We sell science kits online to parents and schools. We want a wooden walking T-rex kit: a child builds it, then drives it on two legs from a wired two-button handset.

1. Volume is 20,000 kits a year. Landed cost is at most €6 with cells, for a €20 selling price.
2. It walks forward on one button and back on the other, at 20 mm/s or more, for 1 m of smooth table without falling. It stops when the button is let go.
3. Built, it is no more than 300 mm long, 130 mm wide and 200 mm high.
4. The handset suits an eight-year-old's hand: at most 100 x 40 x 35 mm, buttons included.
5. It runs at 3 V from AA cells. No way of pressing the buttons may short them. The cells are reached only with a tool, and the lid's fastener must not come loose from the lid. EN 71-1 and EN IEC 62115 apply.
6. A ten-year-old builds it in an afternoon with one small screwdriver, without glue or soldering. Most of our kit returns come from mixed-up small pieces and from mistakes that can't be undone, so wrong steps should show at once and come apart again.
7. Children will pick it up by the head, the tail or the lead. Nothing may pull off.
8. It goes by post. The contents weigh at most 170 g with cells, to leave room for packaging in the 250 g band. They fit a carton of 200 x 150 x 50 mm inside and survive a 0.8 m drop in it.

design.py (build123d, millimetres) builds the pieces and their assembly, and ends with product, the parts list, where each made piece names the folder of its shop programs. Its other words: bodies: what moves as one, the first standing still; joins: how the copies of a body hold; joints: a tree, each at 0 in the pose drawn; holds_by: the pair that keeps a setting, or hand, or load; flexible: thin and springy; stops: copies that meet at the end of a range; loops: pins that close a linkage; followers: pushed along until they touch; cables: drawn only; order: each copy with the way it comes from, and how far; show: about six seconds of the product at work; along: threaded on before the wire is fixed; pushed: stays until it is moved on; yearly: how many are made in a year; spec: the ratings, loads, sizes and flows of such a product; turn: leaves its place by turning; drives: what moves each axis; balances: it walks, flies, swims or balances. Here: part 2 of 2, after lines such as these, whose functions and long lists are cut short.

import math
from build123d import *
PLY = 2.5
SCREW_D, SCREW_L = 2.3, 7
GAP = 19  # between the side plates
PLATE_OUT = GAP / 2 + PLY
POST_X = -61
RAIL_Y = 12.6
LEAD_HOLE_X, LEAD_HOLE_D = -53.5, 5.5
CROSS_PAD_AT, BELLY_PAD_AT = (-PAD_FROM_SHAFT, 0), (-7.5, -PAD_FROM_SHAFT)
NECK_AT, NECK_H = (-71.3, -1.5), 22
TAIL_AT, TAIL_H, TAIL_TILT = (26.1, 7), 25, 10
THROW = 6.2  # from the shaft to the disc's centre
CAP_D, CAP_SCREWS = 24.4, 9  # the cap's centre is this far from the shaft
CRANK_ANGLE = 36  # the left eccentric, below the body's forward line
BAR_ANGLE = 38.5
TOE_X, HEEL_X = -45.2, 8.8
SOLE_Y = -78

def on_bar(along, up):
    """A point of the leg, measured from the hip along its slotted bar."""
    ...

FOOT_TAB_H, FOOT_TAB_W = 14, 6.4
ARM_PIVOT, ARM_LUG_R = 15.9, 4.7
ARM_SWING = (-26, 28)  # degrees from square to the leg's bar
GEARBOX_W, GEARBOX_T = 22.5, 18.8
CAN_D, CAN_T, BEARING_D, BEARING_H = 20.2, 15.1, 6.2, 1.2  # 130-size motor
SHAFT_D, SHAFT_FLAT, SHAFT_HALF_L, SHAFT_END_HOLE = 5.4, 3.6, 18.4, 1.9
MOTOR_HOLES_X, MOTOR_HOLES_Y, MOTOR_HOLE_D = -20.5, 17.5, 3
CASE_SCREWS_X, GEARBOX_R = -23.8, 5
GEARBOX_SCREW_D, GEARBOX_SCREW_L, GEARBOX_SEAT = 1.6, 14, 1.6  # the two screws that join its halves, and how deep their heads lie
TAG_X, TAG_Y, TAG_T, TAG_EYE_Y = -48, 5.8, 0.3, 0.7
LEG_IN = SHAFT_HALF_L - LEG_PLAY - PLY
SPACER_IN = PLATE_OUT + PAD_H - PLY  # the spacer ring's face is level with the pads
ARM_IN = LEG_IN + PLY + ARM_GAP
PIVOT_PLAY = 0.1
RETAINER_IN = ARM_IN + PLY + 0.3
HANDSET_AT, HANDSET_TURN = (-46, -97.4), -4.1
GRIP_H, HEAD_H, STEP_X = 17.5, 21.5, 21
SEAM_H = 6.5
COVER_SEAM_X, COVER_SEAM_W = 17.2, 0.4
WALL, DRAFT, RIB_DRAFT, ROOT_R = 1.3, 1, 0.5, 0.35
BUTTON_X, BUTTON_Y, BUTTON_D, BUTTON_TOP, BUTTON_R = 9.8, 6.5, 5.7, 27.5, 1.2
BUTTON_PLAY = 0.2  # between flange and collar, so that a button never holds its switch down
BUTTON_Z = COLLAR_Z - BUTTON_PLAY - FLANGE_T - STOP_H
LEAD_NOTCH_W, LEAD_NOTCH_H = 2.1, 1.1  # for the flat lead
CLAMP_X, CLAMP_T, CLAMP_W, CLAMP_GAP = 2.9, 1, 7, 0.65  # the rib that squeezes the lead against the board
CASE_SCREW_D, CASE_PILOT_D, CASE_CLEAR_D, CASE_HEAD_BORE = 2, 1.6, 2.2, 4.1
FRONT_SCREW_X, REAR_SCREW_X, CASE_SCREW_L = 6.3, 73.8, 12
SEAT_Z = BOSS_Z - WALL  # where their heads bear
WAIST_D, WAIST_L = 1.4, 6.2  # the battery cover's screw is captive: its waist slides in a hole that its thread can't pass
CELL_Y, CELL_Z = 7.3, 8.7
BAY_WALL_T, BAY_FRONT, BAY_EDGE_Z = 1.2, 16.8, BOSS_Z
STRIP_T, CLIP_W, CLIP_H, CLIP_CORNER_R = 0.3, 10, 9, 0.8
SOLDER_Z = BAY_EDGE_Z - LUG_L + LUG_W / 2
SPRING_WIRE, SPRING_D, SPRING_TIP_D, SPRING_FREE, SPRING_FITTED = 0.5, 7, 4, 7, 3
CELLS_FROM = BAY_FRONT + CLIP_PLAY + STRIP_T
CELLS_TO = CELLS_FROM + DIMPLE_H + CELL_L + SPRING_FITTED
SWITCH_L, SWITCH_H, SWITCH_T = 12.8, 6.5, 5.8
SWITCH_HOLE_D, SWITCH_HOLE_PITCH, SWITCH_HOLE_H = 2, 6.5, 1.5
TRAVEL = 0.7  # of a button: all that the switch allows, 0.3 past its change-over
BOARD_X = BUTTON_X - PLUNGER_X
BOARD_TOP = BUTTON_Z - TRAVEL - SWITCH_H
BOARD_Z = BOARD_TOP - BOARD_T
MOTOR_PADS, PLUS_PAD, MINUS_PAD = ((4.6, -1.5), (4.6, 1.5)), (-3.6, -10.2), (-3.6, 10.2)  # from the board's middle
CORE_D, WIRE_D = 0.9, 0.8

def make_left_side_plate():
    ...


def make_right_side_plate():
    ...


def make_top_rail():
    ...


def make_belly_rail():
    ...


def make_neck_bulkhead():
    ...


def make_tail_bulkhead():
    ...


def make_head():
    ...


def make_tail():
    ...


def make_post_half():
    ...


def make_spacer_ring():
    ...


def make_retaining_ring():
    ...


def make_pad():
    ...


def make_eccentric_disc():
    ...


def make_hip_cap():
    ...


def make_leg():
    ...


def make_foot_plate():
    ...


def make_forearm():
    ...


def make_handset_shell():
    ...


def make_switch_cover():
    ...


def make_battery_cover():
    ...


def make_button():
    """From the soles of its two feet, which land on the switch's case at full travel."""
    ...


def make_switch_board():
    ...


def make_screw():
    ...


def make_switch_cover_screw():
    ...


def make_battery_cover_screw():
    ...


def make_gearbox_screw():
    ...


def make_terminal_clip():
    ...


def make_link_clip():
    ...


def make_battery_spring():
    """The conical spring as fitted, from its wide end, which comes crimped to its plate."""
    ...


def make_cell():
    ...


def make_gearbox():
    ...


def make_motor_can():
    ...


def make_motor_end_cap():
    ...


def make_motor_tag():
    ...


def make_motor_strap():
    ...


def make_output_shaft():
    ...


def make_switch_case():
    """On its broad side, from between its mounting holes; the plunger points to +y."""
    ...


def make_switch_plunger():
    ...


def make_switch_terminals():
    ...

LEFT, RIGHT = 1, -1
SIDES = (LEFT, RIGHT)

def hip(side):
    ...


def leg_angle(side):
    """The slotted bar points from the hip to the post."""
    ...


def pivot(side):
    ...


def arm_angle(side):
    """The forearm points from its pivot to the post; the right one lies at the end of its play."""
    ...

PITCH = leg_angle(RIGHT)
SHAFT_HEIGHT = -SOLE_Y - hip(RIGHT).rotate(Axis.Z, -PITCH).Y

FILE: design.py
BODY = Pos(0, 0, SHAFT_HEIGHT) * Rot(90, 0, 0) * Rot(0, 0, -PITCH)  # its z points out of the left side
NECK = BODY * Pos(NECK_AT)
TAIL = BODY * Pos(TAIL_AT) * Rot(0, 0, TAIL_TILT)
CRANK = {side: BODY * Rot(0, 0, CRANK_ANGLE + 90 - side * 90) for side in SIDES}
LEG = {side: BODY * Pos(hip(side)) * Rot(0, 0, leg_angle(side)) for side in SIDES}
ARM = {side: BODY * Pos(pivot(side)) * Rot(0, 0, arm_angle(side)) for side in SIDES}
HANDSET = Pos(HANDSET_AT) * Rot(0, 0, HANDSET_TURN)


def facing(x_dir, z_dir):
    return Plane((0, 0, 0), x_dir=x_dir, z_dir=z_dir).location


ACROSS = facing((0, 1, 0), (1, 0, 0))
SWITCHES = [HANDSET * Pos(BOARD_X, y - SWITCH_T / 2, BOARD_TOP + SWITCH_HOLE_H) * facing((-1, 0, 0), (0, 1, 0)) for y in (-BUTTON_Y, BUTTON_Y)]


def layer(side, inner):
    """A ply that lies this far from the centre plane."""
    return Pos(0, 0, side * (inner + PLY / 2))


def driven(side, face):
    """A screw that goes in from that side."""
    return Pos(0, 0, side * face) * Rot(90 - side * 90, 0, 0)


def point(frame, *at):
    return list((frame * Pos(*at)).position)


def way(frame, *along):
    return list((frame * Pos(*along)).position - frame.position)


if __name__ == "__main__":
    screw, post_half, pad, disc, foot_plate = make_screw(), make_post_half(), make_pad(), make_eccentric_disc(), make_foot_plate()
    spacer_ring, retaining_ring, hip_cap, leg, forearm = make_spacer_ring(), make_retaining_ring(), make_hip_cap(), make_leg(), make_forearm()
    motor_tag, button, terminal_clip, spring, cell = make_motor_tag(), make_button(), make_terminal_clip(), make_battery_spring(), make_cell()
    switch_case, switch_plunger, switch_terminals = make_switch_case(), make_switch_plunger(), make_switch_terminals()
    gearbox_screw = make_gearbox_screw()
    assembly = Compound(children=[
        BODY * layer(RIGHT, GAP / 2) * make_right_side_plate(),  # Right side plate-1
        BODY * layer(LEFT, GAP / 2) * make_left_side_plate(),  # Left side plate-1
        BODY * Pos(0, RAIL_Y) * Rot(90, 0, 0) * make_top_rail(),  # Top rail-1
        BODY * Pos(0, -RAIL_Y) * Rot(90, 0, 0) * make_belly_rail(),  # Belly rail-1
        NECK * ACROSS * make_neck_bulkhead(),  # Neck bulkhead-1
        TAIL * ACROSS * make_tail_bulkhead(),  # Tail bulkhead-1
        NECK * Pos(-PLY / 2, 0) * make_head(),  # Head-1
        TAIL * Pos(PLY / 2, 0) * make_tail(),  # Tail-1
        BODY * Pos(POST_X, 0) * facing((0, 0, -1), (1, 0, 0)) * post_half,  # Post half-1
        BODY * Pos(POST_X, 0) * facing((0, 0, 1), (0, 1, 0)) * post_half,  # Post half-2
        *[BODY * Pos(POST_X, 0) * layer(side, SPACER_IN) * spacer_ring for side in SIDES],  # Spacer ring
        *[BODY * Pos(POST_X, 0) * layer(side, RETAINER_IN) * retaining_ring for side in SIDES],  # Retaining ring
        *[BODY * Pos(*CROSS_PAD_AT, side * PLATE_OUT) * facing((0, 1, 0), (side, 0, 0)) * pad for side in SIDES],  # Pad
        *[BODY * Pos(*BELLY_PAD_AT, side * PLATE_OUT) * facing((1, 0, 0), (0, -side, 0)) * pad for side in SIDES],  # Pad
        BODY * make_gearbox(),  # Gearbox-1
        *[BODY * Pos(CASE_SCREWS_X, side * MOTOR_HOLES_Y / 2) * driven(RIGHT, GEARBOX_T / 2 - GEARBOX_SEAT) * gearbox_screw for side in SIDES],  # Gearbox screw
        BODY * make_motor_can(),  # Motor can-1
        BODY * make_motor_end_cap(),  # Motor end cap-1
        BODY * make_motor_strap(),  # Motor strap-1
        *[BODY * Pos(TAG_X, side * TAG_Y, CAN_T / 2) * Rot(0, 0, 90 - side * 90) * motor_tag for side in SIDES],  # Motor tag
        CRANK[LEFT] * make_output_shaft(),  # Output shaft-1
        *[CRANK[side] * Pos(-THROW, 0) * layer(side, SHAFT_HALF_L - k * PLY) * disc for k in (2, 1) for side in SIDES],  # Eccentric disc
        *[CRANK[side] * Pos(-CAP_SCREWS, 0) * layer(side, SHAFT_HALF_L) * hip_cap for side in SIDES],  # Hip cap
        *[LEG[side] * layer(side, LEG_IN) * leg for side in SIDES],  # Leg
        *[LEG[side] * Pos(x, SOLE_Y, side * (LEG_IN + PLY)) * facing((0, 0, side), (-side, 0, 0)) * foot_plate for side in SIDES for x in (TOE_X, HEEL_X)],  # Foot plate
        *[ARM[side] * Pos(0, -ARM_PIVOT) * layer(side, ARM_IN) * forearm for side in SIDES],  # Forearm
        NECK * Pos(PLY / 2, 0) * Rot(0, 90, 0) * screw,  # Screw-1
        TAIL * Pos(-PLY / 2, 0) * Rot(0, -90, 0) * screw,  # Screw-2
        *[end * driven(side, PLATE_OUT) * screw for side in SIDES for end in (NECK, TAIL)],  # Screw
        *[CRANK[side] * Pos(x, 0) * driven(side, SHAFT_HALF_L + PLY) * screw for side in SIDES for x in (0, -CAP_SCREWS)],  # Screw
        *[LEG[side] * Pos(x, SOLE_Y + FOOT_TAB_H) * driven(-side, -LEG_IN) * screw for side in SIDES for x in (TOE_X, HEEL_X)],  # Screw
        *[ARM[side] * driven(side, ARM_IN + PLY + PIVOT_PLAY) * screw for side in SIDES],  # Screw
        HANDSET * make_handset_shell(),  # Handset shell-1
        HANDSET * make_switch_cover(),  # Switch cover-1
        HANDSET * make_battery_cover(),  # Battery cover-1
        HANDSET * Pos(BUTTON_X, -BUTTON_Y, BUTTON_Z) * button,  # Red button-1
        HANDSET * Pos(BUTTON_X, BUTTON_Y, BUTTON_Z) * button,  # Green button-1
        HANDSET * Pos(BOARD_X, 0, BOARD_Z) * make_switch_board(),  # Switch board-1
        *[place * switch_case for place in SWITCHES],  # Switch case
        *[place * switch_plunger for place in SWITCHES],  # Switch plunger
        *[place * switch_terminals for place in SWITCHES],  # Switch terminals
        *[HANDSET * Pos(CELLS_FROM, y, BAY_EDGE_Z) * terminal_clip for y in (-CELL_Y, CELL_Y)],  # Terminal clip
        HANDSET * Pos(CELLS_TO, 0, BAY_EDGE_Z) * Rot(0, 0, 180) * make_link_clip(),  # Link clip-1
        HANDSET * Pos(CELLS_TO, -CELL_Y, CELL_Z) * Rot(0, -90, 0) * spring,  # Battery spring-1
        HANDSET * Pos(CELLS_FROM, CELL_Y, CELL_Z) * Rot(0, 90, 0) * spring,  # Battery spring-2
        HANDSET * Pos(CELLS_TO - SPRING_FITTED, -CELL_Y, CELL_Z) * Rot(0, -90, 0) * cell,  # Cell-1
        HANDSET * Pos(CELLS_FROM + SPRING_FITTED, CELL_Y, CELL_Z) * Rot(0, 90, 0) * cell,  # Cell-2
        HANDSET * Pos(FRONT_SCREW_X, 0, SEAT_Z) * Rot(180, 0, 0) * make_switch_cover_screw(),  # Switch cover screw-1
        HANDSET * Pos(REAR_SCREW_X, 0, SEAT_Z) * Rot(180, 0, 0) * make_battery_cover_screw(),  # Battery cover screw-1
    ])


# ================================================================ Wiring
# A hitch through the top rail's hole and the handset's clamp rib take any pull off its two ends
TAG_WAYS = {1: [(-51.5, 6.2, 8.2), (-54.3, 7, 5.8)], -1: [(-51.8, -6, 8.2), (-54, -1.5, 7), (-54.6, 5.5, 4.4)]}
HITCH = (-58.2, 3.1, range(0, 361, 45), (1, -1))  # its middle on the rail, radius, angles, and first and last offset to the left
CORE_WAY = [(4.4, 2.2, 7), (6.3, 2.7, 6.5), (8.6, 2.4, 5.8), (11.2, 1.8, 5)]  # the cores part round the front boss
WIRE_WAY = [(15.6, 9.8, 2.8), (13, 11, 2.5), (8.5, 10.6, 2.5), (5.4, 10.2, 4.3)]  # slack under the board
LEAD_WAY = [(-26, -3, 125), (-20, -10, 128), (-13, -21, 125), (-11, -30, 120), (-13, -38, 110), (-16, -45, 95), (-17, -51, 80),
            (-15, -56, 65), (-9, -60, 49), (0, -62, 37), (10, -63, 27), (19, -65, 13), (24, -67, 4), (26, -73, 1.5), (18, -77, 1.5)]
HANK_WAY = [(9, -72, 2), (2, -66, 4), (-11, -64, 5), (-24, -67, 3), (-27, -73, 2), (-20, -74, 3), (-11, -66, 7), (3, -63, 7),
            (14, -64, 6), (24, -60, 5), (29, -64, 4), (25, -69, 4), (12, -69, 5), (-1, -66, 6.5), (-11, -63, 7), (-19, -68, 5),
            (-19, -76, 3), (-12, -76, 3), (-11, -70, 8), (-10, -64, 11), (-9, -59.5, 7), (-9, -64, 2), (-11, -69, 6), (-12.5, -64, 11),
            (-9, -59, 10), (1, -58, 9), (19, -59, 8), (32, -63, 5), (36, -68, 3), (31, -75, 2), (22, -73, 3), (16, -67, 3),
            (2, -63.5, 4), (-11, -62, 5), (-28, -60, 4), (-36, -62, 3), (-41, -74, 2), (-46, -80, 3), (-52, -82, 3), (-55, -88, 4),
            (-53, -95, 5)]


def threaded(points, first, last):
    """A cable on the body through points, with the way that it runs at each."""
    points = [Vector(p) for p in points]
    ways = [Vector(first), *[(b - a).normalized() + (c - b).normalized() for a, b, c in zip(points, points[1:], points[2:])], Vector(last)]
    return [["body", list(p), list(w.normalized())] for p, w in zip(points, ways)]


def hitch(lift):
    """A core comes up through the top rail's hole, goes round the rail's front end and comes up through the hole again."""
    x, radius, angles, (first, last) = HITCH
    return [tuple(Vector(x, RAIL_Y, first + (last - first) * a / angles[-1] + lift) + Vector(radius, 0).rotate(Axis.Z, a)) for a in angles]


def lead_core(side):
    """One core of the flat lead, from its motor tag to its pad on the switch board."""
    pad_x, pad_y = MOTOR_PADS[side > 0]
    half, sill = side * CORE_D / 2, SEAM_H + LEAD_NOTCH_H / 2
    tag_z = CAN_T / 2 + TAG_T + CORE_D / 2
    to_tag = [(TAG_X, side * (TAG_Y + TAG_EYE_Y), tag_z), *TAG_WAYS[side]]
    in_body = [point(BODY, *p) for p in (*to_tag, *hitch(half), (LEAD_HOLE_X + 1, RAIL_Y + 5, half - 1))]
    route = [Vector(p) for p in (in_body[-1], *LEAD_WAY, *HANK_WAY, point(HANDSET, -2, 0, sill))]
    outside, beside = [], Vector(0, -1, 0)
    for a, b, c in zip(route, route[1:], route[2:]):
        along = (c - a).normalized()
        beside = (beside - along * beside.dot(along)).normalized()
        outside.append(b + beside * half)
    inside = [(CLAMP_X, side * 1.2, BOARD_Z - CLAMP_GAP / 2), *[(x, side * y, z) for x, y, z in CORE_WAY], (BOARD_X + pad_x, pad_y, BOARD_Z)]
    in_handset = [point(HANDSET, *p) for p in ((-2, half, sill), (WALL / 2, half, sill), *inside)]
    return {"d": CORE_D, "finish": "#d9d0cb plastic", "through": threaded([*in_body, *outside, *in_handset], way(BODY, -1, 0, 0), (0, 0, 1))}


def battery_wire(side, pad, colour):
    lug = (CELLS_FROM - STRIP_T - WIRE_D / 2, side * CELL_Y, SOLDER_Z)
    points = [point(HANDSET, *p) for p in (lug, *[(x, side * y, z) for x, y, z in WIRE_WAY], (BOARD_X + pad[0], pad[1], BOARD_Z))]
    return {"d": WIRE_D, "finish": colour, "through": threaded(points, way(HANDSET, 0, side, 0), (0, 0, 1))}


def copies(name, *numbers):
    return [f"{name}-{n}" for n in numbers]


def put(names, side_or_way, travel):
    """A step of assembly, from the left or right or from another direction."""
    return {"put": names, "from": [0, -side_or_way, 0] if side_or_way in SIDES else side_or_way, "travel": travel}


def made(folder, material="plywood", finish="#dfc69b wood", **more):
    return {"folder": folder, "material": material, "finish": finish, **more}


def tapping(name, d, pitch, start, end):
    """A screw that cuts its own thread, which runs between these distances from its head."""
    return {"bought": name, "material": "zinc steel", "finish": "zinc steel",
            "threads": [{"male": True, "d": d, "pitch": -pitch, "from": [0, 0, -start], "to": [0, 0, -end]}]}


CONTACTS = f"contact set of push-in plates {CLIP_W} x {CLIP_H} x {STRIP_T} with solder lugs and crimped conical springs, {SPRING_FREE} free"  # for two AA cells
GEARMOTOR = "TT gear motor 1:120, 3-6 V, 36 rpm at 3 V, shaft on both sides"
SWITCH = "subminiature microswitch 12.8 x 6.5 x 5.8, 1 A 125 V, PCB"
PLYWOOD = ["Right side plate", "Left side plate", "Top rail", "Belly rail", "Neck bulkhead", "Tail bulkhead", "Head", "Tail", "Post half",
           "Spacer ring", "Retaining ring", "Pad", "Eccentric disc", "Hip cap", "Leg", "Foot plate", "Forearm"]
LIMBS = [(LEFT, "left", 1), (RIGHT, "right", 2)]
BUTTONS = [("red", "Red button-1", 1, -BUTTON_Y), ("green", "Green button-1", 2, BUTTON_Y)]
BELOW = [0, 0, -1]

product = {
    "name": "Plywood walking T-rex kit with wired handset",
    "yearly": 20000,
    "pieces": {
        **{name: made(name.lower().replace(" ", "_")) for name in PLYWOOD},
        "Handset shell": made("handset_shell", "ABS", "black plastic"),
        "Switch cover": made("switch_cover", "ABS", "black plastic"),
        "Battery cover": made("battery_cover", "ABS", "black plastic"),
        "Red button": made("button", "ABS", "#e5281e plastic"),
        "Green button": made("button", "ABS", "#a4e45a plastic"),
        "Switch board": made("switch_board", "FR4", "green"),
        "Terminal clip": {"bought": CONTACTS, "material": "steel", "finish": "nickel", "grams": 0.23},
        "Link clip": {"bought": CONTACTS, "material": "steel", "finish": "nickel", "grams": 0.52},
        "Battery spring": {"bought": CONTACTS, "material": "spring steel", "finish": "nickel", "grams": 0.12},
        "Screw": tapping(f"pan head tapping screw {SCREW_D} x {SCREW_L}, flat end", SCREW_D, 0.8, 0, SCREW_L),
        "Switch cover screw": {"bought": f"TAPPING {CASE_SCREW_D}x{CASE_SCREW_L}", "finish": "zinc steel"},
        "Battery cover screw": tapping(f"captive pan head tapping screw {CASE_SCREW_D} x {CASE_SCREW_L}, waisted", CASE_SCREW_D, 0.8, WAIST_L, CASE_SCREW_L),
        "Cell": {"bought": "CELL AA", "grams": 23},
        "Gearbox": {"bought": GEARMOTOR, "material": "abs", "finish": "yellow plastic", "grams": 11},
        "Gearbox screw": {"bought": GEARMOTOR, "material": "zinc steel", "finish": "zinc steel", "grams": 0.2},
        "Motor can": {"bought": GEARMOTOR, "material": "zinc steel", "finish": "zinc steel", "grams": 16},
        "Motor end cap": {"bought": GEARMOTOR, "material": "nylon", "finish": "black plastic", "grams": 1.6},
        "Motor strap": {"bought": GEARMOTOR, "material": "pvc", "finish": "clear", "grams": 0.4, "flexible": True},
        "Motor tag": {"bought": GEARMOTOR, "material": "copper", "finish": "copper", "grams": 0.02},
        "Output shaft": {"bought": GEARMOTOR, "material": "nylon", "finish": "white plastic", "grams": 1.2},
        "Switch case": {"bought": SWITCH, "material": "pbt", "finish": "black plastic", "grams": 0.45},
        "Switch plunger": {"bought": SWITCH, "material": "pbt", "finish": "red plastic", "grams": 0.01},
        "Switch terminals": {"bought": SWITCH, "material": "brass", "finish": "silver-plated", "grams": 0.066},
    },
    "bodies": {
        "body": ["Right side plate-1"],
        "crank": ["Output shaft-1", *copies("Eccentric disc", 1, 2, 3, 4), *copies("Hip cap", 1, 2), *copies("Screw", 7, 8, 9, 10)],
        **{f"{name} leg": [f"Leg-{n}", *copies("Foot plate", 2 * n - 1, 2 * n), *copies("Screw", 9 + 2 * n, 10 + 2 * n, 14 + n)] for _, name, n in LIMBS},
        **{f"{name} arm": [f"Forearm-{n}"] for _, name, n in LIMBS},
        **{f"{name} button": [copy] for name, copy, _, _ in BUTTONS},
        **{f"{name} plunger": [f"Switch plunger-{n}"] for name, _, n, _ in BUTTONS},
    },
    "joins": [
        *[[f"Pad-{n}", "Left side plate-1" if n % 2 else "Right side plate-1", "press"] for n in (1, 2, 3, 4)],
        *[[f"Retaining ring-{n}", f"Post half-{half}", "press"] for n in (1, 2) for half in (1, 2)],
        *[[f"Switch terminals-{n}", "Switch board-1", "solder"] for n in (1, 2)],
        *[[disc, "Output shaft-1", "press"] for disc in copies("Eccentric disc", 1, 2, 3, 4)],
        *[[clip, "Handset shell-1", "press"] for clip in ("Terminal clip-1", "Terminal clip-2", "Link clip-1")],
        ["Battery cover-1", "Handset shell-1", "snap"],
    ],
    "joints": [
        {"name": "crank", "type": "hinge", "on": "body", "moves": "crank", "at": point(BODY, 0, 0, 0), "axis": [0, -1, 0]},
        *[{"name": f"{name} hip", "type": "hinge", "on": "crank", "moves": f"{name} leg",
           "at": point(LEG[side] * layer(side, LEG_IN), 0, 0, 0), "axis": [0, -1, 0]} for side, name, _ in LIMBS],
        # A shoulder has no stop: its range is the swing that the post gives the forearm, with its play
        *[{"name": f"{name} shoulder", "type": "hinge", "on": f"{name} leg", "moves": f"{name} arm",
           "at": point(ARM[side] * layer(side, ARM_IN), 0, 0, 0), "axis": [0, -1, 0],
           "range": [end + leg_angle(side) - BAR_ANGLE - arm_angle(side) for end in ARM_SWING]} for side, name, _ in LIMBS],
        # A thumb holds a button down; the spring inside its switch lifts it again
        *[{"name": f"{name} button", "type": "slide", "on": "body", "moves": f"{name} button", "at": point(HANDSET, BUTTON_X, y, HEAD_H),
           "axis": BELOW, "range": [-BUTTON_PLAY, TRAVEL], "holds_by": "hand"} for name, _, _, y in BUTTONS],
        *[{"name": f"{name} plunger", "type": "slide", "on": "body", "moves": f"{name} plunger", "at": point(HANDSET, BUTTON_X, y, BOARD_TOP + SWITCH_H),
           "axis": BELOW, "range": [0, TRAVEL]} for name, _, _, y in BUTTONS],
    ],
    "loops": [{"between": [f"{name} leg", "body"], "type": "slot", "at": point(BODY * layer(side, LEG_IN), POST_X, 0, 0), "axis": [0, -1, 0],
               "along": way(LEG[side], *on_bar(1, 0))} for side, name, _ in LIMBS],
    "followers": [
        # The post pushes a forearm both ways; within the play of its hole the forearm hangs by its own weight
        *[{"joint": f"{name} shoulder", "between": [f"Forearm-{n}", *copies("Post half", 1, 2)], "pushed": True} for _, name, n in LIMBS],
        *[{"joint": f"{name} plunger", "between": [f"Switch plunger-{n}", copy], "toward": -1} for name, copy, n, _ in BUTTONS],
    ],
    "stops": [stop for name, copy, n, _ in BUTTONS for stop in (
        {"joint": f"{name} button", "at": -BUTTON_PLAY, "between": [copy, "Handset shell-1"]},
        {"joint": f"{name} button", "at": TRAVEL, "between": [copy, f"Switch case-{n}"]})],
    # At 3 V the motor runs 4300 rpm and the crank 36, slowly enough for the rocking of each step to die before the next: 28 mm a second.
    # The stall torque is an estimate, 1 mN m through 1:120 at 75 %; a quarter of that is its lasting load.
    "drives": [{"joint": "crank", "by": ["Gearbox-1", "Output shaft-1"], "rated": 0.022, "peak": 0.09, "speed": 216}],
    "balances": True,
    # One rail: 3 V from two AA cells in series, 0.15 A walking and 0.5 A stalled. It runs from the terminal clips by the
    # red and black wires to the switch board and through a 0.75 A resettable fuse. Each 1 A changeover switch feeds one core
    # of the lead, which is soldered to the board and twisted through one motor tag.
    # At rest both cores lie on minus and brake the motor; green lifts one to plus (forward), red the other (back).
    # Letting go is the stop. There is no brake coil, encoder, sensor or fan.
    "cables": [lead_core(1), lead_core(-1), battery_wire(-1, PLUS_PAD, "red plastic"), battery_wire(1, MINUS_PAD, "black plastic")],
    # The maker builds the handset first. The wires and the lead are soldered to board and contacts on the bench and go in with them;
    # the lead is laid in the shell's notch, and the switch cover clamps it. The buyer hitches its free end through the loose top rail
    # and twists it on the motor's tags. The wires have no steps of their own
    "order": [
        {"group": "handset", "steps": [
            {"put": ["Handset shell-1"]},
            put(["Red button-1", "Green button-1"], BELOW, 30),
            {"group": "switches", "steps": [
                {"put": ["Switch board-1"]},
                *[put([f"Switch {part}-{n}" for part in ("case", "plunger", "terminals")], [0, 0, 1], 8) for n in (1, 2)]]},
            put(["@switches"], BELOW, 20),
            put([*copies("Terminal clip", 1, 2), "Link clip-1", *copies("Battery spring", 1, 2)], BELOW, 15),
            put(["Switch cover-1"], BELOW, 10),
            put(["Switch cover screw-1"], BELOW, 20),
            put(["Cell-2"], BELOW, 20),
            put(["Cell-1"], BELOW, 20),
            {**put(["Battery cover-1"], way(HANDSET, 1, 0, -0.3), 12),
             "turn": {"at": point(HANDSET, COVER_SEAM_X, 0, WALL), "axis": way(HANDSET, 0, 1, 0), "angle": 8}},
            put(["Battery cover screw-1"], BELOW, 15)]},  # it taps its way through the cover, and stays in it from then on
        {"put": ["@handset"]},
        put(["Right side plate-1"], [0, 0, 1], 40),
        put(["Top rail-1", "Belly rail-1"], LEFT, 30),
        put(["Gearbox-1", *copies("Gearbox screw", 1, 2), "Motor can-1", "Motor end cap-1", "Motor strap-1", *copies("Motor tag", 1, 2), "Output shaft-1"], LEFT, 45),
        {"group": "neck", "steps": [{"put": ["Neck bulkhead-1"]}, put(["Head-1"], way(NECK, -1, 0, 0), 10), put(["Screw-1"], way(NECK, 1, 0, 0), 12)]},
        put(["@neck"], LEFT, 30),
        {"group": "tail", "steps": [{"put": ["Tail bulkhead-1"]}, put(["Tail-1"], way(TAIL, 1, 0, 0), 10), put(["Screw-2"], way(TAIL, -1, 0, 0), 12)]},
        put(["@tail"], LEFT, 30),
        put(copies("Screw", 5, 6), RIGHT, 12),
        {"group": "post", "steps": [{"put": ["Post half-2"]}, put(["Post half-1"], LEFT, 55)]},
        put(["@post"], LEFT, 50),
        put(["Left side plate-1"], LEFT, 25),
        put(copies("Screw", 3, 4), LEFT, 12),
        *[put([*copies("Pad", n, n + 2), f"Spacer ring-{n}"], side, 20) for side, _, n in LIMBS],
        # Each cap is screwed to its two discs in the hand; they go through the leg onto the shaft, until the cap meets the shaft's end.
        *[step for side, name, n in LIMBS for step in (
            {"group": f"{name} limb", "steps": [
                {"put": [f"Leg-{n}"]},
                put(copies("Foot plate", 2 * n - 1, 2 * n), side, 30),
                put(copies("Screw", 9 + 2 * n, 10 + 2 * n), -side, 12),
                put([f"Forearm-{n}"], side, 10),
                put([f"Screw-{14 + n}"], side, 12)]},
            put([f"@{name} limb"], side, 20),
            put([f"Retaining ring-{n}"], side, 12),
            {"group": f"{name} eccentric", "steps": [
                {"put": [f"Eccentric disc-{n}"]},
                put([f"Eccentric disc-{n + 2}"], side, 10),
                put([f"Hip cap-{n}"], side, 10),
                put([f"Screw-{6 + 2 * n}"], side, 12)]},
            put([f"@{name} eccentric"], side, 15),
            put([f"Screw-{5 + 2 * n}"], side, 12))],
    ],
    "show": [
        {"move": {"green button": TRAVEL}, "seconds": 0.3},
        {"move": {"crank": 720}, "seconds": 3.4, "steady": True},
        {"move": {"green button": 0}, "seconds": 0.3},
        {"move": {"red button": TRAVEL}, "seconds": 0.3},
        {"move": {"crank": 360}, "seconds": 1.7, "steady": True},
        {"move": {"red button": 0}, "seconds": 0.3},
    ],
    "spec": {"grams": 150, "volts": 3},  # an estimate: walker 80, cells 46, handset and lead 24
}
